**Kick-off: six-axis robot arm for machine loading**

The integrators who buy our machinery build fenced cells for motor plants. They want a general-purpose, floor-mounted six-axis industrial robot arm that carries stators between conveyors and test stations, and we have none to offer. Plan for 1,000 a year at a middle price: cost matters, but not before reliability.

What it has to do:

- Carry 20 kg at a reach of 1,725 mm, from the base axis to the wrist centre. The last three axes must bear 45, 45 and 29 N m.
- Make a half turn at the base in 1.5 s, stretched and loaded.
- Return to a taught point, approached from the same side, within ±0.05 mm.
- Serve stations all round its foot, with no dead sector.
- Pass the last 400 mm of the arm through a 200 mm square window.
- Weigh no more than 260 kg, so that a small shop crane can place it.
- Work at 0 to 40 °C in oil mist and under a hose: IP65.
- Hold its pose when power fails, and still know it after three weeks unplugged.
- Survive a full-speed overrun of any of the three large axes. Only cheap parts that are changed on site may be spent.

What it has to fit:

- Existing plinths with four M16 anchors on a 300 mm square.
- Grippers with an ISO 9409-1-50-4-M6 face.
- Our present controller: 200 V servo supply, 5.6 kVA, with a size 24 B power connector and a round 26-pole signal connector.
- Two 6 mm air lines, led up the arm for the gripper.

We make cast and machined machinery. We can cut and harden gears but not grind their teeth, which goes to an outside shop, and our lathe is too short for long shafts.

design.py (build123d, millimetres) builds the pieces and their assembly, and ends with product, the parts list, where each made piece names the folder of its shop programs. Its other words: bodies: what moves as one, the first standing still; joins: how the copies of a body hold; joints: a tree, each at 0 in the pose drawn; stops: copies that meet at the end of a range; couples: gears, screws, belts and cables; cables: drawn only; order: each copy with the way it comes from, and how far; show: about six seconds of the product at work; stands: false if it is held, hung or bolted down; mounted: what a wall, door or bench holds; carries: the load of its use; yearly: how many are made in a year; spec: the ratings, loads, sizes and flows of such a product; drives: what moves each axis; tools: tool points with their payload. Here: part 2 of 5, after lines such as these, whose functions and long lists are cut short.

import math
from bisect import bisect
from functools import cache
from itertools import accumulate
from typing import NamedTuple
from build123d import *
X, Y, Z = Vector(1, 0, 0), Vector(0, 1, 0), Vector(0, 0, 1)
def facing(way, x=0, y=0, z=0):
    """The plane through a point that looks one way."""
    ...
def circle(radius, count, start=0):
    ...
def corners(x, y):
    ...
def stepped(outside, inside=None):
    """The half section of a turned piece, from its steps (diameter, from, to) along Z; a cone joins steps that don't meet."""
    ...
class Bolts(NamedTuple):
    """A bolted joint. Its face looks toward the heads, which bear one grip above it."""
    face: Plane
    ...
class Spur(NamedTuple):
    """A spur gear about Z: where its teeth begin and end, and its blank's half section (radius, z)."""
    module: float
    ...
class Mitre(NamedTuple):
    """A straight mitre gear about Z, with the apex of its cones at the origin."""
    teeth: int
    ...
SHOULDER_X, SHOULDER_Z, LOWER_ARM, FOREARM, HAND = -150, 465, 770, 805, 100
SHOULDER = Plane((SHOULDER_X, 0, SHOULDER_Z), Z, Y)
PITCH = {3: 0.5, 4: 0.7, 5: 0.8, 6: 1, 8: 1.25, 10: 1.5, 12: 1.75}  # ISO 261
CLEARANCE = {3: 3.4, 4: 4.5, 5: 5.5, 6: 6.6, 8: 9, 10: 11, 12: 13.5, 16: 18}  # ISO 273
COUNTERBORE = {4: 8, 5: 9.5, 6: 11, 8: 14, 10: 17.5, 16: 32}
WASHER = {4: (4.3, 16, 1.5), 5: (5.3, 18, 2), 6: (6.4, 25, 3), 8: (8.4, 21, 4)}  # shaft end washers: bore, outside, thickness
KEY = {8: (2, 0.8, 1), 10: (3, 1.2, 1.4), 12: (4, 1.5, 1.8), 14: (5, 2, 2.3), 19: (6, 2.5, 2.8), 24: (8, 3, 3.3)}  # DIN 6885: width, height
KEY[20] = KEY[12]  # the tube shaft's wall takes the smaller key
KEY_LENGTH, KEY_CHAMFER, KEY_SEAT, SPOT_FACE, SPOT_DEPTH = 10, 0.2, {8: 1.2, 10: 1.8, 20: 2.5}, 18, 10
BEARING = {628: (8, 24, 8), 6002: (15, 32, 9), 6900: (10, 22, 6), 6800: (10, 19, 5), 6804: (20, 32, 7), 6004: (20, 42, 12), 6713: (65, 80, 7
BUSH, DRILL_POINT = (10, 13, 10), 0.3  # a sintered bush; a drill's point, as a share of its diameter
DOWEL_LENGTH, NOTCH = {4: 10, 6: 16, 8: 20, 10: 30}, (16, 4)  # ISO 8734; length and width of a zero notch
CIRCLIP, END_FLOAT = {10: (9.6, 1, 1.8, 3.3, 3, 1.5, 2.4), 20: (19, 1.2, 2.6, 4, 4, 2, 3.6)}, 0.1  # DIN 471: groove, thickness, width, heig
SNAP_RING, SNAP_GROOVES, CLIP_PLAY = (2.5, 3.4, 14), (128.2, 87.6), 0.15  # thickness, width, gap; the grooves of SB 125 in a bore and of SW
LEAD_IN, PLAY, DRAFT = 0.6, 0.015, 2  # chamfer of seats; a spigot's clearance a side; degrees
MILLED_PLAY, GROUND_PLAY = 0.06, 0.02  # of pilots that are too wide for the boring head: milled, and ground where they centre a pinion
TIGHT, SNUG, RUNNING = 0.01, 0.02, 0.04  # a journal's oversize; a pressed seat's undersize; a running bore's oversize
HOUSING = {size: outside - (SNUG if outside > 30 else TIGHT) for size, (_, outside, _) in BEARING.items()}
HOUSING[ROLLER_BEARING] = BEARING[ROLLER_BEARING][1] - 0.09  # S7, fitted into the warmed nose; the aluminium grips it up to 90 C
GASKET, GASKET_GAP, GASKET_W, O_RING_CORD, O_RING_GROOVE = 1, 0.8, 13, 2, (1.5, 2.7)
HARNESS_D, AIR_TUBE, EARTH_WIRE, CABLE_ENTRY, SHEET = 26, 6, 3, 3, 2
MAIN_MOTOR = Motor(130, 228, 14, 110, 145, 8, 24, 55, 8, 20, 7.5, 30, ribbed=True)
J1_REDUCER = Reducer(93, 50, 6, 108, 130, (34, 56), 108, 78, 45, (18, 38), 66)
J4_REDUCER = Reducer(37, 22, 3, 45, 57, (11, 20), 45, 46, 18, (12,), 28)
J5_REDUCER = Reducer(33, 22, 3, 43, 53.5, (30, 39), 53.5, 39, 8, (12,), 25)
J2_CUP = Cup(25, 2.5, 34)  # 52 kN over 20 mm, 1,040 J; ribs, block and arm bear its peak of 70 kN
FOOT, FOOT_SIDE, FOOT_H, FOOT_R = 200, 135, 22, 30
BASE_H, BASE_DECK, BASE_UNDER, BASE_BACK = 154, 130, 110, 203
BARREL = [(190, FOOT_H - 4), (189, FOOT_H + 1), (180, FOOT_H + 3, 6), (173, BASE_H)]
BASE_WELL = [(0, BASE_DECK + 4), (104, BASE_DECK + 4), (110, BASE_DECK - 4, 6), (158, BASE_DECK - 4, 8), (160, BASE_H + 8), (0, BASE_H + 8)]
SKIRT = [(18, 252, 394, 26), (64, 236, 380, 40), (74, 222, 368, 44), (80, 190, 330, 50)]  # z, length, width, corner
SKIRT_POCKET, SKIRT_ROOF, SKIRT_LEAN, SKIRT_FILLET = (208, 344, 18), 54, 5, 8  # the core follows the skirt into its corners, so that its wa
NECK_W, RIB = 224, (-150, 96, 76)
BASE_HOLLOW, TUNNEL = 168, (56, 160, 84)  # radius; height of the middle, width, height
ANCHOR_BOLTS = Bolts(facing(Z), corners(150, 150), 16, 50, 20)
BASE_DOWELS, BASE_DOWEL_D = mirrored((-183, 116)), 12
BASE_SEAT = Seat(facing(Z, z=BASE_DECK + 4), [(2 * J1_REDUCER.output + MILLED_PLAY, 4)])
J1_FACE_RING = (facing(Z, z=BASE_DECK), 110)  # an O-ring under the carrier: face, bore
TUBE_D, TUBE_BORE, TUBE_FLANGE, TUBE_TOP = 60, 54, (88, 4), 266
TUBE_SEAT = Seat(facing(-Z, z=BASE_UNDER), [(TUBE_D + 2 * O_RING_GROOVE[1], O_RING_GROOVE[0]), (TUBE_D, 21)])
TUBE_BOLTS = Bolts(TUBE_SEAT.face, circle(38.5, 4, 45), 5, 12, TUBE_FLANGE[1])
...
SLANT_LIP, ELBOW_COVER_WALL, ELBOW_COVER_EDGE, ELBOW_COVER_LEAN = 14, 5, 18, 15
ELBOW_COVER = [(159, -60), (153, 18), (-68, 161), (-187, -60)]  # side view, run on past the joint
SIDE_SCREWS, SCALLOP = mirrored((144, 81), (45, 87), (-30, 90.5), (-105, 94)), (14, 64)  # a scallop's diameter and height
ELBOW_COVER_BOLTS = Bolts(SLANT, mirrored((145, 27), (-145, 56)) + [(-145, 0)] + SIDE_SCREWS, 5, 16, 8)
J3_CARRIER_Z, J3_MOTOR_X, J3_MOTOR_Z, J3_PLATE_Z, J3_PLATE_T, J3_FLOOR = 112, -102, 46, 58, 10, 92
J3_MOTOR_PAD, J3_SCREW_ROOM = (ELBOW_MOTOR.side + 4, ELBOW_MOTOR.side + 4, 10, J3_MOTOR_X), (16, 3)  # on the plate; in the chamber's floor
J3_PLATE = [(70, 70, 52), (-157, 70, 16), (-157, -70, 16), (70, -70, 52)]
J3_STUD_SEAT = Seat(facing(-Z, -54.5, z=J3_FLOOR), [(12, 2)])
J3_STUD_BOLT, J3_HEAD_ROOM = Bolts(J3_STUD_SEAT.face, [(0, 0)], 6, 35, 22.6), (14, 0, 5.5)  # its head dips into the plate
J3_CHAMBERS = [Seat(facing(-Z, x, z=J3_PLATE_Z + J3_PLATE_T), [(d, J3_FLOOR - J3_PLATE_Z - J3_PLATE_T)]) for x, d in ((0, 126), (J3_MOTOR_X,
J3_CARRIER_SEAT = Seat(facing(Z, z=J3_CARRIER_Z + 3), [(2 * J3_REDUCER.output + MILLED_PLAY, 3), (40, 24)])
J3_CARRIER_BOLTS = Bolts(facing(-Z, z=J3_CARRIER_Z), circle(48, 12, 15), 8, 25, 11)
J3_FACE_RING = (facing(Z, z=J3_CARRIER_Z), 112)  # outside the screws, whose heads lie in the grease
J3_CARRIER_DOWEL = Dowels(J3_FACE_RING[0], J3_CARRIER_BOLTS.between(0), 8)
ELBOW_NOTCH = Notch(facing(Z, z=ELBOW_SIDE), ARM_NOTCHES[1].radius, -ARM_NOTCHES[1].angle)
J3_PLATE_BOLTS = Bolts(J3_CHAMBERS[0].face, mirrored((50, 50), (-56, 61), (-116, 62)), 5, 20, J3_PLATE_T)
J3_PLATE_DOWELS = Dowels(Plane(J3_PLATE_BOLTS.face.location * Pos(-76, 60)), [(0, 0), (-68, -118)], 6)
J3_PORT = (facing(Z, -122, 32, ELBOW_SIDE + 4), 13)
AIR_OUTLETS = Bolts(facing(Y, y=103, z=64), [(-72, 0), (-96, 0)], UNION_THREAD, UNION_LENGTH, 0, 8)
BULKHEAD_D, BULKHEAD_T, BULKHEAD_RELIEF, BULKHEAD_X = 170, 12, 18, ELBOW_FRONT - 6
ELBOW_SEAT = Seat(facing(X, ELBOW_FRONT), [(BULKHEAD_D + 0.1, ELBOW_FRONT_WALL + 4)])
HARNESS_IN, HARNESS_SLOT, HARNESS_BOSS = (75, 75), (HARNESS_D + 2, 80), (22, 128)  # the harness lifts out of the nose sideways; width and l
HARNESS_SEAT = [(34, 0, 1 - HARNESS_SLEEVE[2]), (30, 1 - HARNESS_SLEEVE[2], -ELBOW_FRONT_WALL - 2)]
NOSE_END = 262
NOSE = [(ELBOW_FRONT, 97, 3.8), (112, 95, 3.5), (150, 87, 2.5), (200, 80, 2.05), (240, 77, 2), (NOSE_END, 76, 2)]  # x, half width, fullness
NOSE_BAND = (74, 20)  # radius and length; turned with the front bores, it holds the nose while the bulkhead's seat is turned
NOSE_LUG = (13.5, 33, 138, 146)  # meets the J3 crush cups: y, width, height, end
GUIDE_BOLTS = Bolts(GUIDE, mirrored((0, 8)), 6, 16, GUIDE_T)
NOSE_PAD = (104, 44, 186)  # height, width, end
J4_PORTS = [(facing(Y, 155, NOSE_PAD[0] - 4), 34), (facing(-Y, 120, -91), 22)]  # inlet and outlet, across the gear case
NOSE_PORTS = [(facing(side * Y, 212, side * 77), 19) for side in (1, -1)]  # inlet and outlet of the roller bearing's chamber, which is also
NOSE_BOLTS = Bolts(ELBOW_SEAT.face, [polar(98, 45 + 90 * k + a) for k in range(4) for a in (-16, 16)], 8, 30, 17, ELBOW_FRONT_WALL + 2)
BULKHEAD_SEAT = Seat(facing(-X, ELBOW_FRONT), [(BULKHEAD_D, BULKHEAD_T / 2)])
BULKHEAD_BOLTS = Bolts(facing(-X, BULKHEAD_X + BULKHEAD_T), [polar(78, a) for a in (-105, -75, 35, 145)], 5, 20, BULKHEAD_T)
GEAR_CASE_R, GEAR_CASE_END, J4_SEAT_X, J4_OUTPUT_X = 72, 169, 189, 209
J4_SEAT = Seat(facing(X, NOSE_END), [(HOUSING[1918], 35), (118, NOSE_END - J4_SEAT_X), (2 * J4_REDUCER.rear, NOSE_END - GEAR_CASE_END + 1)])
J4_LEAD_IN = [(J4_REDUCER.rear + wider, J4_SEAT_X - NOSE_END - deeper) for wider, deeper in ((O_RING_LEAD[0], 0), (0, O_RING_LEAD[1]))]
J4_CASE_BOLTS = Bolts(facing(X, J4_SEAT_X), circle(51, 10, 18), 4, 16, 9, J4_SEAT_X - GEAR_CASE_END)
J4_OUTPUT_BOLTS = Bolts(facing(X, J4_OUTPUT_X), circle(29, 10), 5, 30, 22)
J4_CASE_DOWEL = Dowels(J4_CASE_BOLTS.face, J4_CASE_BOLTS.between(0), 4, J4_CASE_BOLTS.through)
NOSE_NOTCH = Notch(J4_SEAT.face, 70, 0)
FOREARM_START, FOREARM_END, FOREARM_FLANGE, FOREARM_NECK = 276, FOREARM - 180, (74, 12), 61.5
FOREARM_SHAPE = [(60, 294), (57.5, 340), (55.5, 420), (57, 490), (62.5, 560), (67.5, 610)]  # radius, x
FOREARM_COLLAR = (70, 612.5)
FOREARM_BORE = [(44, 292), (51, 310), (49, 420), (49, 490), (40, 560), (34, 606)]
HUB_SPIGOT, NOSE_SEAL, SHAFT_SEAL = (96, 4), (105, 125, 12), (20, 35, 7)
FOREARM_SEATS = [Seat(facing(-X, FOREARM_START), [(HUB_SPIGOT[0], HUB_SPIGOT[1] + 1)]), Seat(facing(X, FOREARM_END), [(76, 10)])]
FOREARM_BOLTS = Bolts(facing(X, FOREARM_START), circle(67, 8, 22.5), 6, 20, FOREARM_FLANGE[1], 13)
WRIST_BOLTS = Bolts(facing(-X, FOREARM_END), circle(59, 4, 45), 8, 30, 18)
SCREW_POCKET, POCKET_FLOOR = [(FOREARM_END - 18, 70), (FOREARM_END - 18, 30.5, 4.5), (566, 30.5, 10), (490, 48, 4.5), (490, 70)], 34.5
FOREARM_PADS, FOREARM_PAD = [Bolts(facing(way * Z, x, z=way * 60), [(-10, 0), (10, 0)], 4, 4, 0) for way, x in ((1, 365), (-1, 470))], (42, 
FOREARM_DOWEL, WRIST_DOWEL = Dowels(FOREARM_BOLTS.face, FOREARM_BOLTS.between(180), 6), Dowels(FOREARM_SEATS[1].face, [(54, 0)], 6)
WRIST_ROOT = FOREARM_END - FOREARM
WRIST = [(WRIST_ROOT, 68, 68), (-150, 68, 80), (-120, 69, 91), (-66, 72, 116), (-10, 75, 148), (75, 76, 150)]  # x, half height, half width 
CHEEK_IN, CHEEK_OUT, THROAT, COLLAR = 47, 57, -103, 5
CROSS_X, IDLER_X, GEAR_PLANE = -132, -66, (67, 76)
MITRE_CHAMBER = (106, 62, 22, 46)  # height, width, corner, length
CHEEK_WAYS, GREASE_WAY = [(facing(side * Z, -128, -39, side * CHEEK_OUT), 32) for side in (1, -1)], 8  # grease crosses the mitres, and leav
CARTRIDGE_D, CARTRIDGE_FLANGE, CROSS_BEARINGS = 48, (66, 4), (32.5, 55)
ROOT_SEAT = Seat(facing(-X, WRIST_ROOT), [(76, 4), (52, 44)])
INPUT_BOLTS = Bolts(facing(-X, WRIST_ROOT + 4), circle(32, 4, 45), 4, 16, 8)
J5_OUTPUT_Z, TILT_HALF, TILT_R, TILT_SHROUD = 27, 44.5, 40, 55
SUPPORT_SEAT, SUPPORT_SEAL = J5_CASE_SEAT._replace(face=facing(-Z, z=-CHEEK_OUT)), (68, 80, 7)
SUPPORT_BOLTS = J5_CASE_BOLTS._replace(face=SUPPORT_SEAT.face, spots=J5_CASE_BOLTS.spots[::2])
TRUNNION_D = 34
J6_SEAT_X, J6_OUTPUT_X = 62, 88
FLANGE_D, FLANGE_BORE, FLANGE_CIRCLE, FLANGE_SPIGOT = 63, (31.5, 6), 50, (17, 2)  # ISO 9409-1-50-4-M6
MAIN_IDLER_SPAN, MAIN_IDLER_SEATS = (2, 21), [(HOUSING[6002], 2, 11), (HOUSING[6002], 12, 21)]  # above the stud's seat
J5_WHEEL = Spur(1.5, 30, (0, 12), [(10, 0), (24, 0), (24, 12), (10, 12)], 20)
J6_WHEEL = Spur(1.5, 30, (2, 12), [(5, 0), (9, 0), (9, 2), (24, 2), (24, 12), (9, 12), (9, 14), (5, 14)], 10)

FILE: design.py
IDLER_SEATS, IDLER_SPACER, IDLER_WASHER = [(HOUSING[6800], -5, 0), (HOUSING[6800], 1, 9)], (10, 13, 1), (4.3, 12, 1)
IDLER = Spur(1.5, 58, (0, 9), stepped([(23.4, -5, 0), (90, 0, 9)], [IDLER_SEATS[0], (17, 0, IDLER_SPACER[2]), IDLER_SEATS[1]]))
SHAFT_END, MITRE_KEY, SHIM = 13, 26, 0.5  # from a mitre's apex; its end screw clamps it on the shim, whose thickness sets the mesh
CROSS_SHAFT = Spur(1.5, 30, GEAR_PLANE, [(0, SHAFT_END), (5, SHAFT_END), (5, 61), (6.5, 61), (6.5, 67), (24, 67), (24, 76), (0, 76)])
BACKLASH, MITRE_BACKLASH, MITRE_MODULE = 0.05, 0.1, 2
MITRE_ROOT = (0.82, 0.55)  # half width and depth of the round floor between two teeth
SMALL_MITRE, CROSS_MITRE, TUBE_MITRE = Mitre(15, 6, 10, 18, 32), Mitre(22, 7, 10, 18, 32), Mitre(22, 7, 20, 34, 66.5)
DRIVE_MITRE = SMALL_MITRE._replace(bore=BEARING[628][0])  # on the inner shaft's journal: its screw clamps it, the shim and the bearing against the shaft's shoulder
MITRE_SCREW = Bolts(facing(-Z, z=SHAFT_END), [(0, 0)], 4, 10, SHAFT_END - SMALL_MITRE.front + WASHER[4][2])
MITRE_SPACER, CROSS_SPACER = (10, 16, CROSS_MITRE.front - SMALL_MITRE.front), (10, 13, CROSS_BEARINGS[1] - CROSS_BEARINGS[0] - BEARING[6900][2])
THRUST_SPAN = (SMALL_MITRE.back + SHIM, SMALL_MITRE.back + SHIM + BEARING[628][2])  # the ball bearing in the tube mitre that locates the inner shaft
J1_INPUT_TOP, J4_INPUT_X, J3_WHEEL_Z = 232, J4_OUTPUT_X - 53, 94
J1_WHEEL_BOLTS = Bolts(facing(Z, z=J1_INPUT_TOP), circle(39, 6), 5, 16, 9)
J4_WHEEL_BOLTS = Bolts(facing(-X, J4_INPUT_X), circle(17.5, 6), 3, 16, 12, 6)
J5_WHEEL_X, J6_WHEEL_X, APEX_X = 126, 103.5, FOREARM + CROSS_X
TUBE_SHAFT, TUBE_SHAFT_SPAN, TUBE_KEYS = (20, 12), (J5_WHEEL_X - 6, APEX_X - 43), (J5_WHEEL_X + KEY_LENGTH / 2, APEX_X - 56)
INNER_SHAFT, INNER_SHAFT_SPAN, INNER_KEY = 10, (BULKHEAD_X + 5, APEX_X - SHAFT_END), J6_WHEEL_X + 7
TUBE_LEAD, INNER_LEAD = (1.2, 3), (0.3, 1)  # the cone at each end, which opens lips and finds bearings: depth, length
MITRE_SET_SCREW = Bolts(facing(-X, -TUBE_MITRE.hub / 2, z=APEX_X - TUBE_KEYS[1]), [(0, 0)], 4, 6, -1, 8)
CROSS_AT = [facing(Z, CROSS_X), facing(-Z, CROSS_X), facing(-Z)]
NOSE_BEARING_X, HUB_BEARING_X, HUB_SEAL_X, INPUT_SEAL_X = NOSE_END - J4_SEAT.steps[0][1], J4_OUTPUT_X + 1, J4_OUTPUT_X + 21, FOREARM_END - 43
INPUT_BEARING_X = APEX_X - TUBE_MITRE.back - SHIM - BEARING[6004][2]
BUSH_SEAT = 140  # the bush lifts the inner shaft's whirling speed to 8,300 rpm, against 5,100 in use
TUBE_CLIPS = [(INPUT_BEARING_X, -1), (J5_WHEEL_X + J5_WHEEL.hub, 1), (J5_WHEEL_X, -1)]  # the face that a circlip holds, and the side that it lies on
INNER_CLIPS = [(J6_WHEEL_X + J6_WHEEL.hub, 1), (J6_WHEEL_X, -1)]

# Turned pieces: half sections (radius, z)
CABLE_TUBE_AT, BULKHEAD_AT, FLANGE_T = facing(Z, z=BASE_UNDER), facing(X, BULKHEAD_X), HAND - J6_OUTPUT_X
CABLE_TUBE = stepped([(TUBE_FLANGE[0], -TUBE_FLANGE[1], 0), (TUBE_D - 2 * PLAY, 0, TUBE_TOP - BASE_UNDER)], [(TUBE_BORE, -TUBE_FLANGE[1], TUBE_TOP - BASE_UNDER)])
LINER_NECK, LINER_BARB, LINER_RAMP = (TUBE_BORE + 0.1, 0, 12), (TUBE_BORE + 0.8, 0, 13), 4  # the barb holds a liner when the cold loosens its press fit
TUBE_LINER = stepped([(TUBE_D - 1, -6, 0), LINER_BARB, (LINER_NECK[0], LINER_BARB[2] + LINER_RAMP, 78)],
                     [(TUBE_BORE + 2, -6), (TUBE_BORE - 2, -3), (TUBE_BORE - 4, 2, 78)])  # one from each end, with a flared mouth
TUBE_GROOVE = (LINER_BARB[0] + 0.4, LINER_NECK[2] - 0.3, LINER_BARB[2] + LINER_RAMP + 0.7)  # from each mouth of the cable tube, for that barb
BULKHEAD = stepped([(BULKHEAD_D - MILLED_PLAY, 0, BULKHEAD_T)], [(0, 0, 4), (BULKHEAD_RELIEF, 4, 6), (HOUSING[6900], 6, BULKHEAD_T)])
HUB_END = FOREARM_START - J4_OUTPUT_X + HUB_SPIGOT[1]
NOSE_CLIP_X = NOSE_BEARING_X + BEARING[1918][2]  # each ring of the roller bearing lies between a shoulder and a clip
HUB_JOURNAL = (BEARING[1918][0] + 0.03, NOSE_BEARING_X - J4_OUTPUT_X, NOSE_CLIP_X - J4_OUTPUT_X)  # n5
NOSE_GROOVE, HUB_GROOVE = (SNAP_GROOVES[0], NOSE_CLIP_X, NOSE_CLIP_X + SNAP_RING[0] + CLIP_PLAY), (SNAP_GROOVES[1], HUB_JOURNAL[1] - SNAP_RING[0] - CLIP_PLAY, HUB_JOURNAL[1])
ROLL_HUB = stepped([(BEARING[1918][0] - 0.2, -2, HUB_GROOVE[1]), HUB_JOURNAL, (98, HUB_JOURNAL[2]), (NOSE_SEAL[0], 42, 54), (2 * FOREARM_FLANGE[0], 54, 67), (HUB_SPIGOT[0] - 2 * PLAY, 67, HUB_END)],
                   [(2 * J4_REDUCER.output, -2, 0), (HOUSING[6804], 0, 8), (29, 8, 14), (SHAFT_SEAL[1], 14, J4_OUTPUT_BOLTS.grip), (76, J4_OUTPUT_BOLTS.grip, HUB_END)])
INPUT_CARTRIDGE = stepped([(ROOT_SEAT.steps[0][0] - 2 * PLAY, 0, INPUT_BOLTS.grip), (52, INPUT_BOLTS.grip, 48)], [(HOUSING[6004], 0, 35), (37, 35, 37), (30, 37, 40), (SHAFT_SEAL[1], 40, 48)])
CROSS_TOP = CHEEK_OUT + CARTRIDGE_FLANGE[1]
CROSS_FLOAT = CROSS_BEARINGS[1] - 2 * END_FLOAT  # the bearing at the mitre locates a cross shaft; the other slides in its seat
CROSS_BORE = [(HOUSING[6900], CROSS_BEARINGS[0], CROSS_BEARINGS[0] + 6), (19, CROSS_BEARINGS[0] + 6, CROSS_FLOAT), (BEARING[6900][1], CROSS_FLOAT, CROSS_TOP)]
CROSS_CARTRIDGE = stepped([(CARTRIDGE_D - 2 * PLAY, CROSS_BEARINGS[0], CHEEK_OUT), (CARTRIDGE_FLANGE[0], CHEEK_OUT, CROSS_TOP)], CROSS_BORE)
SUPPORT_Z, SUPPORT_SPAN = CROSS_TOP - BEARING[6713][2], (TILT_HALF + 1, CHEEK_OUT + SUPPORT_BOLTS.grip)  # the bearing slides in its cartridge, since the reducer locates the hand
TRUNNION = stepped([(TRUNNION_D - 2 * PLAY, CROSS_BEARINGS[0], TILT_HALF), (SUPPORT_SEAL[0] - 4, TILT_HALF), (SUPPORT_SEAL[0], TILT_HALF + 4, SUPPORT_Z), (BEARING[6713][0] + TIGHT, SUPPORT_Z, CROSS_TOP)], CROSS_BORE)
SUPPORT_LIP, RETAINER = (72, SUPPORT_SPAN[0], SUPPORT_SPAN[0] + 1), (46, 69, SHEET)  # the seal's shoulder; the ring that holds the bearing on the trunnion
SUPPORT_CARTRIDGE = stepped([(SUPPORT_SEAT.steps[0][0] - 2 * PLAY, SUPPORT_SPAN[0], CHEEK_OUT), (2 * J5_REDUCER.flange, CHEEK_OUT, SUPPORT_SPAN[1])],
                            [SUPPORT_LIP, (BEARING[6713][1], SUPPORT_LIP[2], SUPPORT_SPAN[1])])
IDLER_STUD = stepped([(12 - 2 * PLAY, -1.3, 0), (16, 0, 4), (IDLER_SPACER[1], 4, 5), (BEARING[6800][0], 5, 15.7)], [(CLEARANCE[4], -1.3, 15.7)])
J1_IDLER_STUD, MAIN_IDLER_STUD = (stepped([(seat.steps[0][0] - 2 * PLAY, -spigot, 0), (21, 0, MAIN_IDLER_SPAN[0]), (BEARING[6002][0], MAIN_IDLER_SPAN[0], 20.7)], [(CLEARANCE[bolt.m], -spigot, 20.7)])
                                  for seat, spigot, bolt in ((J1_STUD_SEAT, 5, J1_STUD_BOLT), (J3_STUD_SEAT, 1.8, J3_STUD_BOLT)))
TOOL_FLANGE = stepped([(FLANGE_SPIGOT[0] - 2 * PLAY, -FLANGE_SPIGOT[1], 0), (FLANGE_D, 0, FLANGE_T)], [(0, -FLANGE_SPIGOT[1], FLANGE_T - FLANGE_BORE[1]), (FLANGE_BORE[0], FLANGE_T - FLANGE_BORE[1], FLANGE_T)])
TOOL_DOWEL, TOOL_DOWEL_D = (FLANGE_CIRCLE / 2, 0), 6

# The reducers' input shafts and small bought parts, as sold
J1_INPUT = stepped([(90, 4, J1_INPUT_TOP - BASE_DECK)], [(66, 4, J1_INPUT_TOP - BASE_DECK)])
J2_INPUT_BORE = (MAIN_MOTOR.shaft, -20, 32)
J2_INPUT = stepped([(J2_SEAL[0], -20, 50)], [J2_INPUT_BORE, (CLEARANCE[8], 32, 38.5), (COUNTERBORE[8], 38.5, 50)])
J3_INPUT, J3_INPUT_KEY, J3_WHEEL_SCREW = stepped([(19, -35, -18), (28, -18, 44)]), (19, -33, -20), Bolts(facing(-Z, z=-35), [(0, 0)], 6, 16, 4)
J4_INPUT = stepped([(36, 1, 46.5), (42, 46.5, 53)], [(29, 1, 53)])
J5_INPUT, J5_INPUT_KEY, BEND_GEAR_SCREW = stepped([(16, 4, 40), (12, 40, 46.5)]), (12, 40.5, 46), Bolts(facing(Z, z=46.5), [(0, 0)], 4, 8, 2)
J6_INPUT = stepped([(SMALL_MITRE.bore, SHAFT_END, SMALL_MITRE.back + SHIM), (16, SMALL_MITRE.back + SHIM, J6_OUTPUT_X - 4)])  # about its mitre's apex
GREASE_PLUG, AIR_FITTING = stepped([(10, -8, 0), (14, 0, 3)]), stepped([(UNION_THREAD, -UNION_LENGTH, 1), (12.6, 1, 13.5), (9, 13.5, 16)])
SIGNAL_SOCKET = stepped([(SIGNAL_THREAD, SIGNAL_SPAN[0], 0), (26, 0, SIGNAL_SPAN[1])])
SIGNAL_PLUG = stepped([(30, SIGNAL_SPAN[1], 28), (25, 28, 46), (16, 50, SIGNAL_SPAN[2])])


# ---------------------------------------------------------------- features

def outline(points, plane=Plane.XY):
    """A sketch through corners (x, y) or (x, y, radius)."""
    with BuildSketch(plane) as sketch:
        with BuildLine():
            Polyline(*[p[:2] for p in points], close=True)
        make_face()
        for x, y, radius in (p for p in points if len(p) > 2):
            fillet(sketch.vertices().sort_by_distance((x, y, 0))[0], radius)
    return sketch.sketch


def oblong(length, width, radius, x=0, y=0):
    return [(x + u, y + v, radius) if radius else (x + u, y + v) for u, v in corners(length / 2, width / 2)]


def both_halves(half):
    return half + [(x, -y, *radius) for x, y, *radius in reversed(half)]


def prism(points, plane, height, taper=0, mode=Mode.ADD):
    face = outline(points, plane).face()
    extrude(face if face.normal_at().dot(plane.z_dir) > 0 else -face, height, taper=taper, mode=mode)


def turned(points, plane=Plane.XY, mode=Mode.ADD):
    """Revolves a half section (radius, height) about the plane's normal."""
    revolve(outline(points, Plane(plane.origin, plane.x_dir, -plane.y_dir)), Axis(plane.origin, plane.z_dir), mode=mode)


def band(inner, outer, low, high):
    return [(inner, low), (outer, low), (outer, high), (inner, high)]


def boss(plane, radius, depth, mode=Mode.ADD):
    """A drafted round boss whose top is the plane."""
    turned([(0, -depth), (radius + depth * math.tan(math.radians(DRAFT)), -depth), (radius, 0), (0, 0)], plane, mode)


def earth_boss(bolts, depth):
    """Taken out of a casting's room; its top is spot-faced."""
    boss(bolts.face.offset(1.5), EARTH_BOSS_R, depth, Mode.SUBTRACT)


def broken(points, size=0.5, keep=None):
    """A half section with a chamfer on each square outside corner, but for those at the radius to keep."""
    sense = sum(a[0] * b[1] - a[1] * b[0] for a, b in zip(points, points[1:] + points[:1]))
    out = []
    for before, corner, after in zip(points[-1:] + points[:-1], points, points[1:] + points[:1]):
        a, b = Vector(*before[:2]) - Vector(*corner[:2]), Vector(*after[:2]) - Vector(*corner[:2])
        if len(corner) == 2 and corner[0] not in (0, keep) and b.cross(a).Z * sense > 0 and abs(a.dot(b)) < 1e-6 and min(a.length, b.length) > 2.2 * size:
            out += [(corner[0] + size * way.X, corner[1] + size * way.Y) for way in (a.normalized(), b.normalized())]
        else:
            out.append(corner)
    return out


def bored(*seats):
    for seat in seats:
        (mouth, _), *wall = seat.wall
        turned([(0, 1), (mouth + 1, 1), *wall, (0, wall[-1][1])], seat.face, Mode.SUBTRACT)


def sunk(face, spots, steps):
    """The same stepped hole at each spot; a step is (diameter, from, to) along the face's normal."""
    with BuildPart() as cutter:
        turned([(0, steps[0][1]), *[(d / 2, z) for d, *span in steps for z in span], (0, steps[-1][2])])
    with Locations(*[face.location * Pos(x, y) for x, y in spots]):
        add(cutter.part, mode=Mode.SUBTRACT)


def tapped(*joints):
    for bolts in joints:
        core = [] if bolts.through else [(bolts.m - PITCH[bolts.m], -bolts.thread, -bolts.drilled)]
        sunk(bolts.face, bolts.spots, [(bolts.m, 0, -bolts.thread), *core])


def cleared(*joints, counterbore=0):
    for bolts in joints:
        head = [(COUNTERBORE[bolts.m], bolts.grip, bolts.grip + counterbore)] if counterbore else []
        sunk(bolts.face, bolts.spots, [(CLEARANCE[bolts.m], -GASKET, bolts.grip), *head])


def ported(*ports):
    """Grease ports M10 x 1 with a spot face, for DIN 908 plugs."""
    for face, depth in ports:
        sunk(face, [(0, 0)], [(SPOT_FACE, SPOT_DEPTH, 0), (10, 0, -depth), (9, -depth, -depth - 2.5)])


def spot_faced(bolts):
    sunk(bolts.face, bolts.spots, [(SPOT_FACE, 0, 3)])


def galleried(*ways):
    """Drilled grease ways and drains: (face, depth)."""
    for face, depth in ways:
        turned([(0, 0), (GREASE_WAY / 2, 0), (GREASE_WAY / 2, -depth), (0, -depth - DRILL_POINT * GREASE_WAY)], face, Mode.SUBTRACT)


def dowelled(*joints):
    """The holes that dowels are pressed into."""
    for dowels in joints:
        sunk(dowels.face, dowels.spots, [(dowels.d - SNUG, 0, -(dowels.through or dowels.depth))])


def located(*joints):
    """The holes that slide over dowels."""
    for dowels in joints:
        sunk(dowels.face, dowels.spots, [(dowels.d, 0, dowels.depth)])


def notched(*notches):
    for notch in notches:
        with BuildSketch(notch.middle.offset(-notch.depth)) as slot:
            SlotOverall(*NOTCH)
        extrude(slot.sketch, notch.depth + 1, mode=Mode.SUBTRACT)


def grooved(face, bore):
    """The groove of an O-ring in a face; the ring lies against its outer wall."""
    (depth, width), outer = O_RING_GROOVE, bore / 2 + O_RING_CORD
    turned(band(outer - width, outer, -depth, 0), face, Mode.SUBTRACT)


def keyway(bore, low, high):
    width, _, depth = KEY[bore]
    prism(band(0, bore / 2 + depth, -width / 2, width / 2), Plane.XY.offset(low), high - low, mode=Mode.SUBTRACT)


def fitted_key(shaft, low, high):
    """The key that a bought shaft comes with."""
    width, height, _ = KEY[shaft]
    prism(oblong(width - 0.04, high - low, 0.45 * width), facing(X, shaft / 4, z=(low + high) / 2), shaft / 4 + height)


def hexagon(across):
    return circle(across / math.sqrt(3), 6)


# ---------------------------------------------------------------- sculpted bodies

def section(x, y0, y1, z0, z1, n, mid, slope):
    """The outline across X at x: y0 to y1 wide at height mid, z0 to z1 high. n: 2 an ellipse, 6 nearly square. Both halves lean in by slope, the draft."""
    y, half, edges = (y0 + y1) / 2, (y1 - y0) / 2, []
    for high, power in zip((z1 - mid, z0 - mid), n):
        lean = min(slope * abs(high), 0.6 * half)
        turns = [k * math.pi / 400 for k in range(401)]
        rise = [abs(math.sin(t)) ** (2 / power) if 0 < k < 400 else 0 for k, t in enumerate(turns)]
        fine = [Vector(x, y + (half - lean * r) * math.copysign(abs(math.cos(t)) ** (2 / power), math.cos(t)), mid + high * r) for t, r in zip(turns, rise)]
        run = [0, *accumulate((b - a).length for a, b in zip(fine, fine[1:]))]
        spots = [(bisect(run, s := run[-1] * k / 12) - 1, s) for k in range(1, 12)]
        points = [fine[0], *(fine[i] + (fine[i + 1] - fine[i]) * ((s - run[i]) / (run[i + 1] - run[i])) for i, s in spots), fine[-1]]
        ways = [Vector(0, -lean, way * high).normalized() * (run[-1] / 12) for way in (1, -1)]
        edges.append(Edge.make_spline(points, ways, parameters=list(range(13)), scale=False))
    return Wire(edges)


def rounded(row, depth, how):
    """Rows that close an end over depth: a "dome", or a barrel about "z"."""
    x, y0, y1, z0, z1, n, mid = row
    y, out = (y0 + y1) / 2, []
    for f in (0.12, 0.2, 0.3, 0.4, 0.5, 0.6, 0.7, 0.8, 0.87, 0.93, 0.97, 0.99, 1):
        fz = f if how == "dome" else 1 - (1 - f) ** 4 * 1.3
        out.append((x + depth * (1 - math.sqrt(1 - f * f)), y + (y0 - y) * f, y + (y1 - y) * f, mid + (z0 - mid) * fz, mid + (z1 - mid) * fz, n, mid))
    return out


def even(rows):
    """Rows at even steps, on curves that pass through the given ones and never overshoot them."""
    flat = [(*r[:5], *(r[5] if isinstance(r[5], tuple) else (r[5], r[5])), r[6]) for r in rows]
    steps = [math.hypot(b[0] - a[0], max(abs(v - u) for u, v in zip(a[1:5], b[1:5]))) for a, b in zip(flat, flat[1:])]
    rates = [[(v - u) / h for u, v in zip(a, b)] for a, b, h in zip(flat, flat[1:], steps)]
    slopes = [rates[0], *([2 * p * q / (p + q) if p * q > 0 else 0 for p, q in zip(a, b)] for a, b in zip(rates, rates[1:])), rates[-1]]
    out, count = [], min(max(round(sum(steps) / 15), 16), 40)
    for i in range(count):
        s, k = i * sum(steps) / (count - 1), 0
        while k < len(steps) - 1 and s > steps[k]:
            s, k = s - steps[k], k + 1
        t, h = s / steps[k], steps[k]
        r = [(1 + 2 * t) * (1 - t) ** 2 * a + t * (1 - t) ** 2 * h * p + t * t * (3 - 2 * t) * b + t * t * (t - 1) * h * q for a, b, p, q in zip(flat[k], flat[k + 1], slopes[k], slopes[k + 1])]
        out.append((*r[:5], (r[5], r[6]), r[7]))
    return out


def sculpted(rows, wall=0, start=None, end=None, draft=1.5, at=Plane.XY):
    """A smooth solid along X through rows (x, y0, y1, z0, z1, n, mid), or with wall the room inside it. start, end: (depth, how) rounds that end."""
    if wall:
        near = [(rows[max(k - 1, 0)], rows[min(k + 1, len(rows) - 1)]) for k in range(len(rows))]
        rows = [(r[0], *(r[i] + wall * math.hypot(1, (b[i] - a[i]) / (b[0] - a[0])) * (1 if i % 2 else -1) for i in range(1, 5)), *r[5:]) for r, (a, b) in zip(rows, near)]
    if start:
        rows = rounded(rows[0], *start) + rows[1:]
    if end:
        rows = rows[:-1] + rounded(rows[-1], -end[0], end[1])[::-1]
    rows = even(rows)
    near = [(rows[max(k - 1, 0)], rows[min(k + 1, len(rows) - 1)]) for k in range(len(rows))]
    steep = [min(math.hypot(1, max(abs(b[1] - a[1]), abs(b[2] - a[2])) / (b[0] - a[0])), 4) for a, b in near]
    return Solid.make_loft([at * section(*r, math.tan(math.radians(draft)) * s) for r, s in zip(rows, steep)])


# ---------------------------------------------------------------- castings
# Each has a body and the room inside it; stock is the metal that stands on faces which are machined.

def base_body(stock=0):
    with BuildPart() as base:
        floor = Plane.XY.offset(-stock)
        edge = FOOT + stock * math.tan(math.radians(2 * DRAFT))
        half = [(edge, FOOT_SIDE, FOOT_R), (FOOT_SIDE, edge, FOOT_R), (-FOOT_SIDE, edge, FOOT_R), (-edge, FOOT_SIDE, FOOT_R)]
        prism(both_halves(half), floor, FOOT_H + stock, DRAFT)
        fillet(base.faces().sort_by(Axis.Z)[-1].edges(), 4)
        turned([(0, BARREL[0][1]), *BARREL[:-1], (BARREL[-1][0], BASE_H + stock), (0, BASE_H + stock)])
        loft([outline(oblong(*size), Plane.XY.offset(z)) for z, *size in SKIRT], ruled=True)
        prism(oblong(*RIB[1:], 18, RIB[0]), Plane.XY.offset(FOOT_H - 6), BASE_H - FOOT_H, 4)
        prism(band(0, BASE_BACK + 20, -NECK_W / 2, NECK_W / 2), floor, BASE_H + 2 * stock, 1.5)
        split(bisect_by=Plane.YZ.offset(BASE_BACK + stock), keep=Keep.BOTTOM)
        turned(BASE_WELL, mode=Mode.SUBTRACT)
        prism(oblong(J1_INLET_RIB[0], 64, 0, y=132), Plane.XY.offset(J1_INLET[0].origin.Z), J1_INLET_RIB[1] / 2, 10)
    return base.part


def base_room(stock=0):
    """The hollow under the deck and in the skirt, and the harness tunnel to the connector box."""
    with BuildPart() as room:
        prism(oblong(*SKIRT_POCKET), Plane.XY.offset(-10), SKIRT_ROOF + 10, SKIRT_LEAN)
        fillet(room.faces().sort_by(Axis.Z)[-1].edges(), SKIRT_FILLET)
        deck = BASE_UNDER - stock
        turned([(0, -10), (BASE_HOLLOW, -10), (BASE_HOLLOW - 6, BASE_UNDER + 4, 14), (96, BASE_UNDER + 4, 4), (88 - 2 * stock, deck), (0, deck)])
        prism(oblong(*TUNNEL[1:], 16), facing(X, 100, z=TUNNEL[0]), BASE_BACK - 80)
        prism(oblong(*J1_INLET_RIB), -J1_INLET[0], 88, mode=Mode.SUBTRACT)
    return room.part


def dog_channel():
    return outline(oblong(DOG_CHANNEL[0], NECK_W + 2 * DOG_CHANNEL[0], 0, DOG_X), STOP_BOLTS.face)


def make_base():
    with BuildPart() as base:
        add(base_body())
        add(base_room(), mode=Mode.SUBTRACT)
        bored(BASE_SEAT, TUBE_SEAT)
        grooved(*J1_FACE_RING)
        cleared(ANCHOR_BOLTS, counterbore=10)
        cleared(J1_CARRIER_BOLTS)
        sunk(Plane.XY, BASE_DOWELS, [(BASE_DOWEL_D, 0, FOOT_H + 2)])
        tapped(TUBE_BOLTS, STOP_BOLTS, BOX_BOLTS, BASE_EARTH)
        dowelled(J1_CARRIER_DOWEL, STOP_DOWELS)
        notched(BASE_NOTCH)
        extrude(dog_channel(), -DOG_CHANNEL[1], mode=Mode.SUBTRACT)
        prism(oblong(*J1_INLET_FLAT), facing(-Y, *J1_INLET[0].origin), -SPOT_DEPTH, mode=Mode.SUBTRACT)
        ported(J1_INLET)
        galleried(*J1_WAYS, *DRAINS)
    return base.part


def connector_box_body(stock=0):
    with BuildPart() as box:
        prism(oblong(BOX_W, BOX_H + 2, 8, y=1), facing(X, BOX_X - 4, z=BOX_Z), BOX_DEPTH, 1.5)
        split(bisect_by=Plane.YZ.offset(BOX_X - stock), keep=Keep.TOP)
        split(bisect_by=PANEL.offset(stock), keep=Keep.BOTTOM)
    return box.part


def connector_box_room():
    with BuildPart() as room:
        prism(oblong(*BOX_ROOM), facing(-X, BOX_X + BOX_DEPTH, z=BOX_Z - 2), BOX_DEPTH - BOX_FRONT - 1, DRAFT)
        prism(oblong(*TUNNEL[1:], 16, y=-10), facing(-X, BOX_X + 12, z=TUNNEL[0]), 20, 3)
        earth_boss(BOX_EARTH, 8)
    return room.part

def make_connector_box():
    with BuildPart() as box:
        add(connector_box_body())
        add(connector_box_room(), mode=Mode.SUBTRACT)
        split(bisect_by=LID, keep=Keep.BOTTOM)
        prism(oblong(*LID_WINDOW, 7), LID.offset(-20), 20, mode=Mode.SUBTRACT)
        cleared(BOX_BOLTS, counterbore=4)
        spot_faced(BOX_EARTH)
        tapped(PANEL_BOLTS, LID_BOLTS, BOX_EARTH)
    return box.part


def motor_pocket(floor, grown=0):
    """The dish that the J2 motor lies in."""
    with BuildPart() as pocket:
        radius = MOTOR_POCKET_R + grown
        turned([(0, -grown), (radius, -grown, 12 + grown), (radius + 16, 240), (0, 240)], facing(-Y, SHOULDER_X, floor, SHOULDER_Z))
        split(bisect_by=Plane((0, J2_MOTOR_Y, MOTOR_POCKET_FLOOR - grown), X, Z.rotate(Axis.X, DRAFT)), keep=Keep.TOP)
    return pocket.part


def turret_body(stock=0):
    with BuildPart() as turret:
        turned([(0, RING_Z - stock), (RING_R, RING_Z - stock), *RING])
        add(sculpted(UPRIGHT, at=UPRIGHT_PLANE))
        boss_y = J2_CARRIER_SEAT.face.origin.Y + stock
        turned([*SHOULDER_DISC, (90 - stock / 1.5, boss_y), (0, boss_y)], facing(Y, SHOULDER_X, z=SHOULDER_Z))
        motor_boss = sculpted([(z, J1_MOTOR_X - half, J1_MOTOR_X + half, -half, half, n, 0) for z, half, n in MOTOR_BOSS], at=UPRIGHT_PLANE)
        add(motor_boss.split(Plane.XY.offset(J1_MOTOR_Z + stock), Keep.BOTTOM))
        for face in (WHITE_COVER, BLACK_COVER):
            height = abs(face.origin.Y) - 12
            prism(oblong(COVER_SIZE[0] + 8, COVER_SIZE[1] + 8, 14), face.offset(-height), height + stock, 1.5)
        for side in (1, -1):
            for x, z in RING_PADS:
                prism(oblong(RING_PAD + 4, RING_PAD + 4, 9), facing(side * Y, x, side * 135, z), RING_R - 135, 3)
            prism(oblong(*LUG[2:4], 4), facing(side * Y, LUG[0], z=LUG[1]), LUG[4] / 2, 3)
        for face in RING_FLATS:
            split(bisect_by=face, keep=Keep.BOTTOM)
        prism(oblong(*DECK_PAD[1]), DECK_PAD[0], DECK_PAD[2], 3)
        root, top = STOP_RIB_SPAN
        drawn = 2 * (J2_BLOCK_SEAT.origin.Z - J2_CUP_Z - root) * math.tan(math.radians(1.5))  # what the draft takes off, up to the cups' middle
        for angle, width, length in J2_STOPS:
            middle = J2_BLOCK_SEAT.origin - math.copysign(J2_WEB[1] / 2 + J2_CUP.length + length / 2, angle) * Y
            prism(oblong(width + drawn, length + drawn, 6, middle.X, middle.Y), Plane(SHOULDER.offset(root).location * Rot(0, 0, -angle)), top - root, 1.5)
        prism(oblong(*COVER_SEAT), WHITE_COVER.offset(stock), 20, mode=Mode.SUBTRACT)
        add(motor_pocket(J2_MOTOR_Y - 2), mode=Mode.SUBTRACT)
    return turret.part


def turret_room(stock=0):
    """The gear case over the J1 reducer, and the cable chamber above it."""
    with BuildPart() as room:
        add(sculpted(UPRIGHT[:7], TURRET_WALL, at=UPRIGHT_PLANE))
        split(bisect_by=Plane.XY.offset(TURRET_DECK + 2), keep=Keep.TOP)
        prism(CHAMBER, facing(-Y, y=200), 400, mode=Mode.INTERSECT)
        add(motor_pocket(J2_MOTOR_Y + 30, TURRET_WALL + 2), mode=Mode.SUBTRACT)
        turned(band(0, 100, J2_MOTOR_Y - 14, 120), facing(Y, SHOULDER_X, z=SHOULDER_Z), Mode.SUBTRACT)
        for face in (WHITE_COVER, BLACK_COVER):
            prism(oblong(*COVER_WINDOW), face.offset(-80), 90)
        prism(oblong(*EARTH_EAR), TURRET_EARTH.face.offset(-17), 19, mode=Mode.SUBTRACT)
        seat, pilot = J1_SEAT_Z - stock, J1_REDUCER.rear - 2.5
        turned([(0, RING_Z - 10), (159, RING_Z - 10), (158, J1_SEAT_Z + 4, 4), (136, J1_SEAT_Z + 4), (133 - 0.75 * stock, seat), (pilot, seat), (pilot, 209),
                (pilot + 4, 210), (pilot + 4, 218), (126, 220, 8), (126, 245, 8), (pilot, GEAR_ROOF, 6), (TUBE_D / 2, GEAR_ROOF), (TUBE_D / 2, TURRET_DECK + 10), (0, TURRET_DECK + 10)])
        turned([(0, 221), (51, 221, 6), (52, J1_MOTOR_Z + 10), (0, J1_MOTOR_Z + 10)], facing(Z, J1_MOTOR_X))
        relief = outline([(137, J1_SEAT_Z), (154, J1_SEAT_Z), (153, 236, 7), (138, 236, 7)], Plane.XZ.rotated((0, 0, 35)))
        revolve(relief, Axis.Z, 290)
        prism(LUG_WEB, facing(-Y, y=LUG[4] / 2), LUG[4], mode=Mode.SUBTRACT)
        turned(band(0, J1_STUD_BOSS[0], -J1_STUD_BOSS[1], stock), J1_STUD_SEAT.face, Mode.SUBTRACT)
    return room.part


def make_turret():
    with BuildPart() as turret:
        add(turret_body())
        add(turret_room(), mode=Mode.SUBTRACT)
        prism(oblong(*J2_MOTOR_PAD), J2_MOTOR_SEAT.face, 4, mode=Mode.SUBTRACT)
        bored(J1_CASE_SEAT, TUBE_SEAL_SEAT, J1_STUD_SEAT, J1_MOTOR_SEAT, J2_MOTOR_SEAT, J2_CARRIER_SEAT)
        cleared(J2_CARRIER_BOLTS, counterbore=14)
        cleared(PAD_HOLES, DISC_HOLES)
        grooved(*J2_FACE_RING)
        spot_faced(TURRET_EARTH)
        tapped(J1_CASE_BOLTS, J1_STUD_BOLT, J1_MOTOR_BOLTS, J2_MOTOR_BOLTS, TURRET_EARTH, MOTOR_BOSS_HOLE, *COVER_BOLTS, *JIG_HOLES, *SKIRT_HOLES)
        dowelled(J1_CASE_DOWEL, J2_CARRIER_DOWEL)
        notched(*TURRET_NOTCHES)
        ported(*J1_PORTS, J2_INLET)
        galleried(*J2_WAYS)
        sunk(J2_WAYS[1][0], [(0, 0)], [J2_LINK_RECESS])
    return turret.part


def lower_arm_body(stock=0):
    with BuildPart() as arm:
        add(sculpted(ARM, start=(ARM[0][2], "z"), end=(ARM[-1][2], "z")))
        for x, (radius, _) in ((0, J2_RECESS), (LOWER_ARM, J3_RECESS)):
            boss(facing(-Z, x, z=ARM_FACE - stock), radius + 4, 22 + stock)
        for pad, bolts in zip(BLOCK_PADS, BLOCK_BOLTS):
            x, y, _ = bolts.face.origin
            prism(oblong(*pad), facing(-Z, x, y, ARM_FACE + 8), 8 + stock, 3)
        loft([outline(ARM_RIB_SECTION, facing(X, x, z=top)) for x, top in ARM_RIB])
        for x, top in ARM_PADS:
            prism(oblong(*ARM_PAD, 9), facing(Z, x, z=top - 14), 14, 3)
        for x, y in ARM_BOSSES:
            boss(facing(Z, x, y, ARM_BOSS[1]), ARM_BOSS[0] / 2, 20)
    return arm.part


def lower_arm_room():
    """The hollow of the beam, the recess of each hub, and the harness way between them."""
    with BuildPart() as room:
        add(sculpted(ARM[1:8], ARM_WALL))
        loft([outline(ARM_RIB_SECTION, facing(X, x, z=top - ARM_WALL)) for x, top in ARM_RIB])
        split(bisect_by=Plane.YZ.offset(ARM_HOLLOW[0]), keep=Keep.TOP)
        split(bisect_by=Plane.YZ.offset(ARM_HOLLOW[1]), keep=Keep.BOTTOM)
        for x, way, (radius, floor) in ((0, 1, J2_RECESS), (LOWER_ARM, -1, J3_RECESS)):
            turned(band(0, radius + ARM_WALL + 2, ARM_FACE, 240), facing(Z, x), Mode.SUBTRACT)
            turned([(0, floor + 2), (radius, floor + 2), (radius + 2.5, 240), (0, 240)], facing(Z, x))
            prism(oblong(*HARNESS_WAY, 12), facing(way * X, x + way * (radius - 8), z=HARNESS_Z), 40)
        for face, ((d, depth),) in (J2_CASE_SEAT, J3_CASE_SEAT):
            turned([(0, 4), (d / 2 - 3, 4), (d / 2 - 4, -depth - 2, 2), (0, -depth - 2)], face)
        prism(oblong(*J3_TONGUE), Plane.XY.offset(HARNESS_Z + 4), 36, -DRAFT)
        for x, y in CLIP_BOLTS.spots:
            prism(oblong(22, 42, 9, x, y / 2), Plane.XY.offset(J3_RECESS[1]), CLIP_Z - J3_RECESS[1], 3, Mode.SUBTRACT)
        j2, j3 = BLOCK_BOLTS
        for pad, bolts in zip(BLOCK_PADS, BLOCK_BOLTS):
            prism(oblong(*pad), bolts.face.offset(-ARM_WALL), ARM_WALL, mode=Mode.SUBTRACT)
        for x, _ in j2.spots[:2]:  # two cross ribs lead the J2 stop's blow into the side walls
            prism(oblong(2 * j2.m, 2 * ARM[0][2], 0, x, j2.face.origin.Y), j2.face.offset(-j2.through), j2.through, mode=Mode.SUBTRACT)
        (start, _), (end, _) = j3.spots  # one cross rib lies under both screws of the J3 stop
        prism(band(start - j3.m, end + j3.m, -ARM[0][2], ARM[0][2]), j3.face.offset(-j3.through), j3.through, mode=Mode.SUBTRACT)
        earth_boss(ARM_EARTH, 14)
    return room.part


def make_lower_arm():
    with BuildPart() as arm:
        add(lower_arm_body())
        add(lower_arm_room(), mode=Mode.SUBTRACT)
        bored(J2_CASE_SEAT, J3_CASE_SEAT)
        cleared(J2_CASE_BOLTS, J3_CASE_BOLTS, counterbore=12)
        for pocket, bolts in zip(BLOCK_POCKETS, BLOCK_BOLTS):
            prism(oblong(*pocket), bolts.face, bolts.grip, mode=Mode.SUBTRACT)
        spot_faced(ARM_EARTH)
        tapped(*ARM_PAD_HOLES, *BLOCK_BOLTS, CLIP_BOLTS, ARM_EARTH)
        dowelled(J2_CASE_DOWEL, J3_CASE_DOWEL)
        notched(*ARM_NOTCHES)
        ported(*ARM_PORTS)
    return arm.part


def elbow_shell(wall, front):
    """The elbow box, or with wall its inside, before the slanted joint is cut."""
    with BuildPart() as box:
        levels = [(min(z, ELBOW_SIDE - wall), rear + wall, half - wall, radius - wall / 2) for z, rear, half, radius in ELBOW_LEVELS]
        loft([outline(both_halves([(front + 40, half, radius), (rear, half, radius)]), Plane.XY.offset(z)) for z, rear, half, radius in levels], ruled=True)
        fillet(box.faces().sort_by(Axis.Z)[-1].edges(), ELBOW_EDGE - wall)
        split(bisect_by=Plane.YZ.offset(front), keep=Keep.BOTTOM)
    return box.part


def elbow_housing_body(stock=0):
    with BuildPart() as housing:
        add(elbow_shell(0, ELBOW_FRONT + stock))
        split(bisect_by=SLANT.offset(stock), keep=Keep.BOTTOM)
        top = J3_CARRIER_SEAT.face.origin.Z + stock
        turned([(0, ELBOW_SIDE - 4), (84, ELBOW_SIDE - 4), (83, ELBOW_SIDE + 1), (75, ELBOW_SIDE + 3, 4), (74, top), (0, top)])
        boss(J3_PORT[0].offset(1), 15, 10)
    return housing.part


def elbow_housing_room(stock=0):
    with BuildPart() as room:
        add(elbow_shell(ELBOW_WALL, ELBOW_FRONT - ELBOW_FRONT_WALL))
        split(bisect_by=SLANT.offset(-SLANT_LIP), keep=Keep.BOTTOM)
        prism(both_halves(SLANT_OPENING), SLANT.offset(-SLANT_LIP - 1), SLANT_LIP + 10)
        pad = J3_PLATE_Z + J3_PLATE_T - stock
        prism(J3_PLATE, Plane.XY.offset(pad), ELBOW_SIDE - pad, mode=Mode.SUBTRACT)
        for face, ((d, depth),) in J3_CHAMBERS:
            turned(band(0, d / 2 - 3, 3 - depth, 10), face)
        turned(band(0, BULKHEAD_D / 2 - 3, -ELBOW_FRONT_WALL - 2, 10), ELBOW_SEAT.face)
    return room.part


def make_elbow_housing():
    with BuildPart() as housing:
        add(elbow_housing_body())
        add(elbow_housing_room(), mode=Mode.SUBTRACT)
        bored(ELBOW_SEAT, J3_CARRIER_SEAT)
        grooved(*J3_FACE_RING)
        for face, ((d, depth),) in J3_CHAMBERS:
            sunk(face, [(0, 0)], [(d, 0, -depth)])
        bored(J3_STUD_SEAT)
        sunk(ELBOW_SEAT.face, [HARNESS_IN], HARNESS_SEAT)
        sunk(facing(Z, J3_MOTOR_X, z=J3_FLOOR), [(0, 0)], [(J3_SCREW_ROOM[0], 0, J3_SCREW_ROOM[1])])
        dowelled(J3_PLATE_DOWELS, J3_CARRIER_DOWEL)
        notched(ELBOW_NOTCH)
        cleared(J3_CARRIER_BOLTS, counterbore=10)
        tapped(NOSE_BOLTS, J3_PLATE_BOLTS, J3_STUD_BOLT, ELBOW_COVER_BOLTS, AIR_OUTLETS)
        spot_faced(AIR_OUTLETS)
        ported(J3_PORT)
    return housing.part


def elbow_hood(wall):
    """The cover's hood over the J3 motor, or with wall its inside; the joint lies on z = 0."""
    with BuildPart() as hood:
        with BuildSketch(Plane.XZ):
            Polygon(*ELBOW_COVER, align=None)
            offset(amount=-ELBOW_COVER_EDGE, kind=Kind.INTERSECTION)
        extrude(amount=ELBOW_SIDE + 20, both=True)
        (x0, y0, _), (x1, y1, _) = SLANT_RIM
        for side in (1, -1):
            along = Vector(x0 - x1, side * (y0 - y1)).normalized()
            out = (side * Z.cross(along)).rotate(Axis((0, 0, 0), along), side * ELBOW_COVER_LEAN)
            split(bisect_by=Plane((x0, side * y0, 0), along, out).offset(-ELBOW_COVER_EDGE), keep=Keep.BOTTOM)
        offset(amount=ELBOW_COVER_EDGE - wall, kind=Kind.ARC)
    return hood.part


def elbow_cover_body(stock=0):
    with BuildPart() as cover:
        add(elbow_hood(0))
        split(bisect_by=Plane.XY.offset(GASKET_GAP - stock), keep=Keep.TOP)
    return cover.part


def elbow_cover_room():
    with BuildPart() as room:
        add(elbow_hood(ELBOW_COVER_WALL))
        prism(both_halves(SLANT_OPENING), Plane.XY.offset(-6), 170, DRAFT, Mode.INTERSECT)
    return room.part


def make_elbow_cover():
    with BuildPart() as cover:
        add(elbow_cover_body())
        add(elbow_cover_room(), mode=Mode.SUBTRACT)
        sunk(Plane.XY, SIDE_SCREWS, [(SCALLOP[0], ELBOW_COVER_BOLTS.grip, SCALLOP[1])])
        cleared(ELBOW_COVER_BOLTS.seen_from(SLANT), counterbore=20)
    return cover.part


def elbow_nose_body(stock=0):
    with BuildPart() as nose:
        rows = [(NOSE[0][0] - 6, NOSE[0][1] + 0.5, NOSE[0][2]), *NOSE[1:-1], (NOSE_END + 6, NOSE[-1][1] - 0.5, 2)]
        add(sculpted([(x, -half, half, -half, half, n, 0) for x, half, n in rows], draft=0))
        rear = facing(X, ELBOW_FRONT - 8)
        turned([(0, 0), (HARNESS_BOSS[0] + 2, 0), (HARNESS_BOSS[0], HARNESS_BOSS[1] - rear.origin.X, 4), (0, HARNESS_BOSS[1] - rear.origin.X)], facing(X, rear.origin.X, *HARNESS_IN))
        y, width, height, end = NOSE_LUG
        prism(oblong(width + 2, 70, 6, y, height - 35), rear, end - rear.origin.X, 1.5)
        height, width, end = NOSE_PAD
        prism(oblong(40, width + 4, 9, height - 18), rear, end - rear.origin.X, DRAFT)
        split(bisect_by=Plane.YZ.offset(ELBOW_FRONT - stock), keep=Keep.TOP)
        split(bisect_by=Plane.YZ.offset(NOSE_END + stock), keep=Keep.BOTTOM)
    return nose.part


def elbow_nose_room():
    with BuildPart() as room:
        turned([(0, ELBOW_FRONT - 10), (GEAR_CASE_R + 1, ELBOW_FRONT - 10), (GEAR_CASE_R - 1, 140), (GEAR_CASE_R - 3, GEAR_CASE_END, 6), (J4_REDUCER.rear - 3, GEAR_CASE_END),
                (J4_REDUCER.rear - 3, J4_SEAT_X + 3), (56, J4_SEAT_X + 3), (58, NOSE_END + 10), (0, NOSE_END + 10)], facing(X))
    return room.part


def harness_slot():
    with BuildSketch(ELBOW_SEAT.face) as slot:
        SlotCenterPoint((HARNESS_IN[0] + HARNESS_BOSS[0] / 2, HARNESS_IN[1]), HARNESS_IN, HARNESS_SLOT[0])
    return slot.sketch


def make_elbow_nose():
    with BuildPart() as nose:
        add(elbow_nose_body())
        add(elbow_nose_room(), mode=Mode.SUBTRACT)
        bored(BULKHEAD_SEAT, J4_SEAT)
        turned([(0, J4_LEAD_IN[0][1]), *J4_LEAD_IN, (0, J4_LEAD_IN[1][1])], J4_SEAT.face, Mode.SUBTRACT)
        turned(band(NOSE_BAND[0], NOSE[0][1], -NOSE_BAND[1], 0), J4_SEAT.face, Mode.SUBTRACT)
        turned(stepped([NOSE_GROOVE]), facing(X), Mode.SUBTRACT)
        extrude(harness_slot(), HARNESS_SLOT[1], mode=Mode.SUBTRACT)
        cleared(NOSE_BOLTS, counterbore=60)
        tapped(BULKHEAD_BOLTS, J4_CASE_BOLTS, GUIDE_BOLTS)
        dowelled(J4_CASE_DOWEL)
        notched(NOSE_NOTCH)
        ported(*J4_PORTS, *NOSE_PORTS)
    return nose.part


def forearm_body(stock=0):
    with BuildPart() as tube:
        radius, thick = FOREARM_FLANGE
        start, back, end, neck = FOREARM_START - stock, FOREARM_START + thick, FOREARM_END + stock, FOREARM_NECK
        with BuildSketch(Plane.YX):
            with BuildLine():
                Spline(*FOREARM_SHAPE)
                Polyline(FOREARM_SHAPE[-1], FOREARM_COLLAR, (FOREARM_COLLAR[0], end), (0, end), (0, start), (radius, start),
                         (radius, back + stock), (neck, back + 1.5 * stock), (neck, back + 4), FOREARM_SHAPE[0])
            make_face()
        revolve(axis=Axis.X)
        for pad in FOREARM_PADS:
            prism(oblong(*FOREARM_PAD), pad.face.offset(-7), 7, 8)
    return tube.part


def forearm_room():
    with BuildPart() as room:
        start, end = FOREARM_START - 10, FOREARM_END + 10
        turned([(0, start), (FOREARM_BORE[0][0], start), *[(*p, 10) for p in FOREARM_BORE], (FOREARM_BORE[-1][0], end), (0, end)], facing(X))
    return room.part


def make_forearm():
    with BuildPart() as tube:
        add(forearm_body())
        add(forearm_room(), mode=Mode.SUBTRACT)
        bored(*FOREARM_SEATS)
        for way in (1, -1):
            for side in (1, -1):
                prism([(x, side * y, *radius) for x, y, *radius in SCREW_POCKET], facing(way * Z, z=way * POCKET_FLOOR), 40, mode=Mode.SUBTRACT)
        cleared(FOREARM_BOLTS, WRIST_BOLTS)
        tapped(*FOREARM_PADS)
        dowelled(WRIST_DOWEL)
        located(FOREARM_DOWEL)
    return tube.part


def wrist_body_body(stock=0):
    with BuildPart() as wrist:
        rows = [(WRIST_ROOT - 6, WRIST[0][1], WRIST[0][2] - 2), *WRIST[1:]]
        add(sculpted([(x, -high, high, -wide, wide, 2, 0) for x, high, wide in rows], end=(WRIST[-1][0], "dome"), draft=0.5))
        split(bisect_by=Plane.YZ.offset(WRIST_ROOT - stock), keep=Keep.TOP)
        for side in (1, -1):
            flat, collar = CHEEK_OUT + stock, WRIST_ROOT + COLLAR + stock
            prism([(collar, side * flat), (100, side * flat), (100, side * 200), (collar - 2 * stock, side * 200)], Plane.XZ.offset(-100), 200, mode=Mode.SUBTRACT)
    return wrist.part


def wrist_body_room():
    """The gap of the fork, and the chamber of the mitres with its three openings."""
    with BuildPart() as room:
        prism(both_halves([(100, CHEEK_IN), (THROAT, CHEEK_IN, 12)]), Plane.XZ.offset(-90), 180)
        prism(oblong(*MITRE_CHAMBER[:3]), facing(-X, THROAT - 9), MITRE_CHAMBER[3])
        turned(band(0, CARTRIDGE_D / 2 - 3, -CHEEK_OUT - 10, CHEEK_OUT + 10), facing(Z, CROSS_X))
        turned(band(0, ROOT_SEAT.steps[1][0] / 2 - 3, WRIST_ROOT - 10, CROSS_X), facing(X))
    return room.part
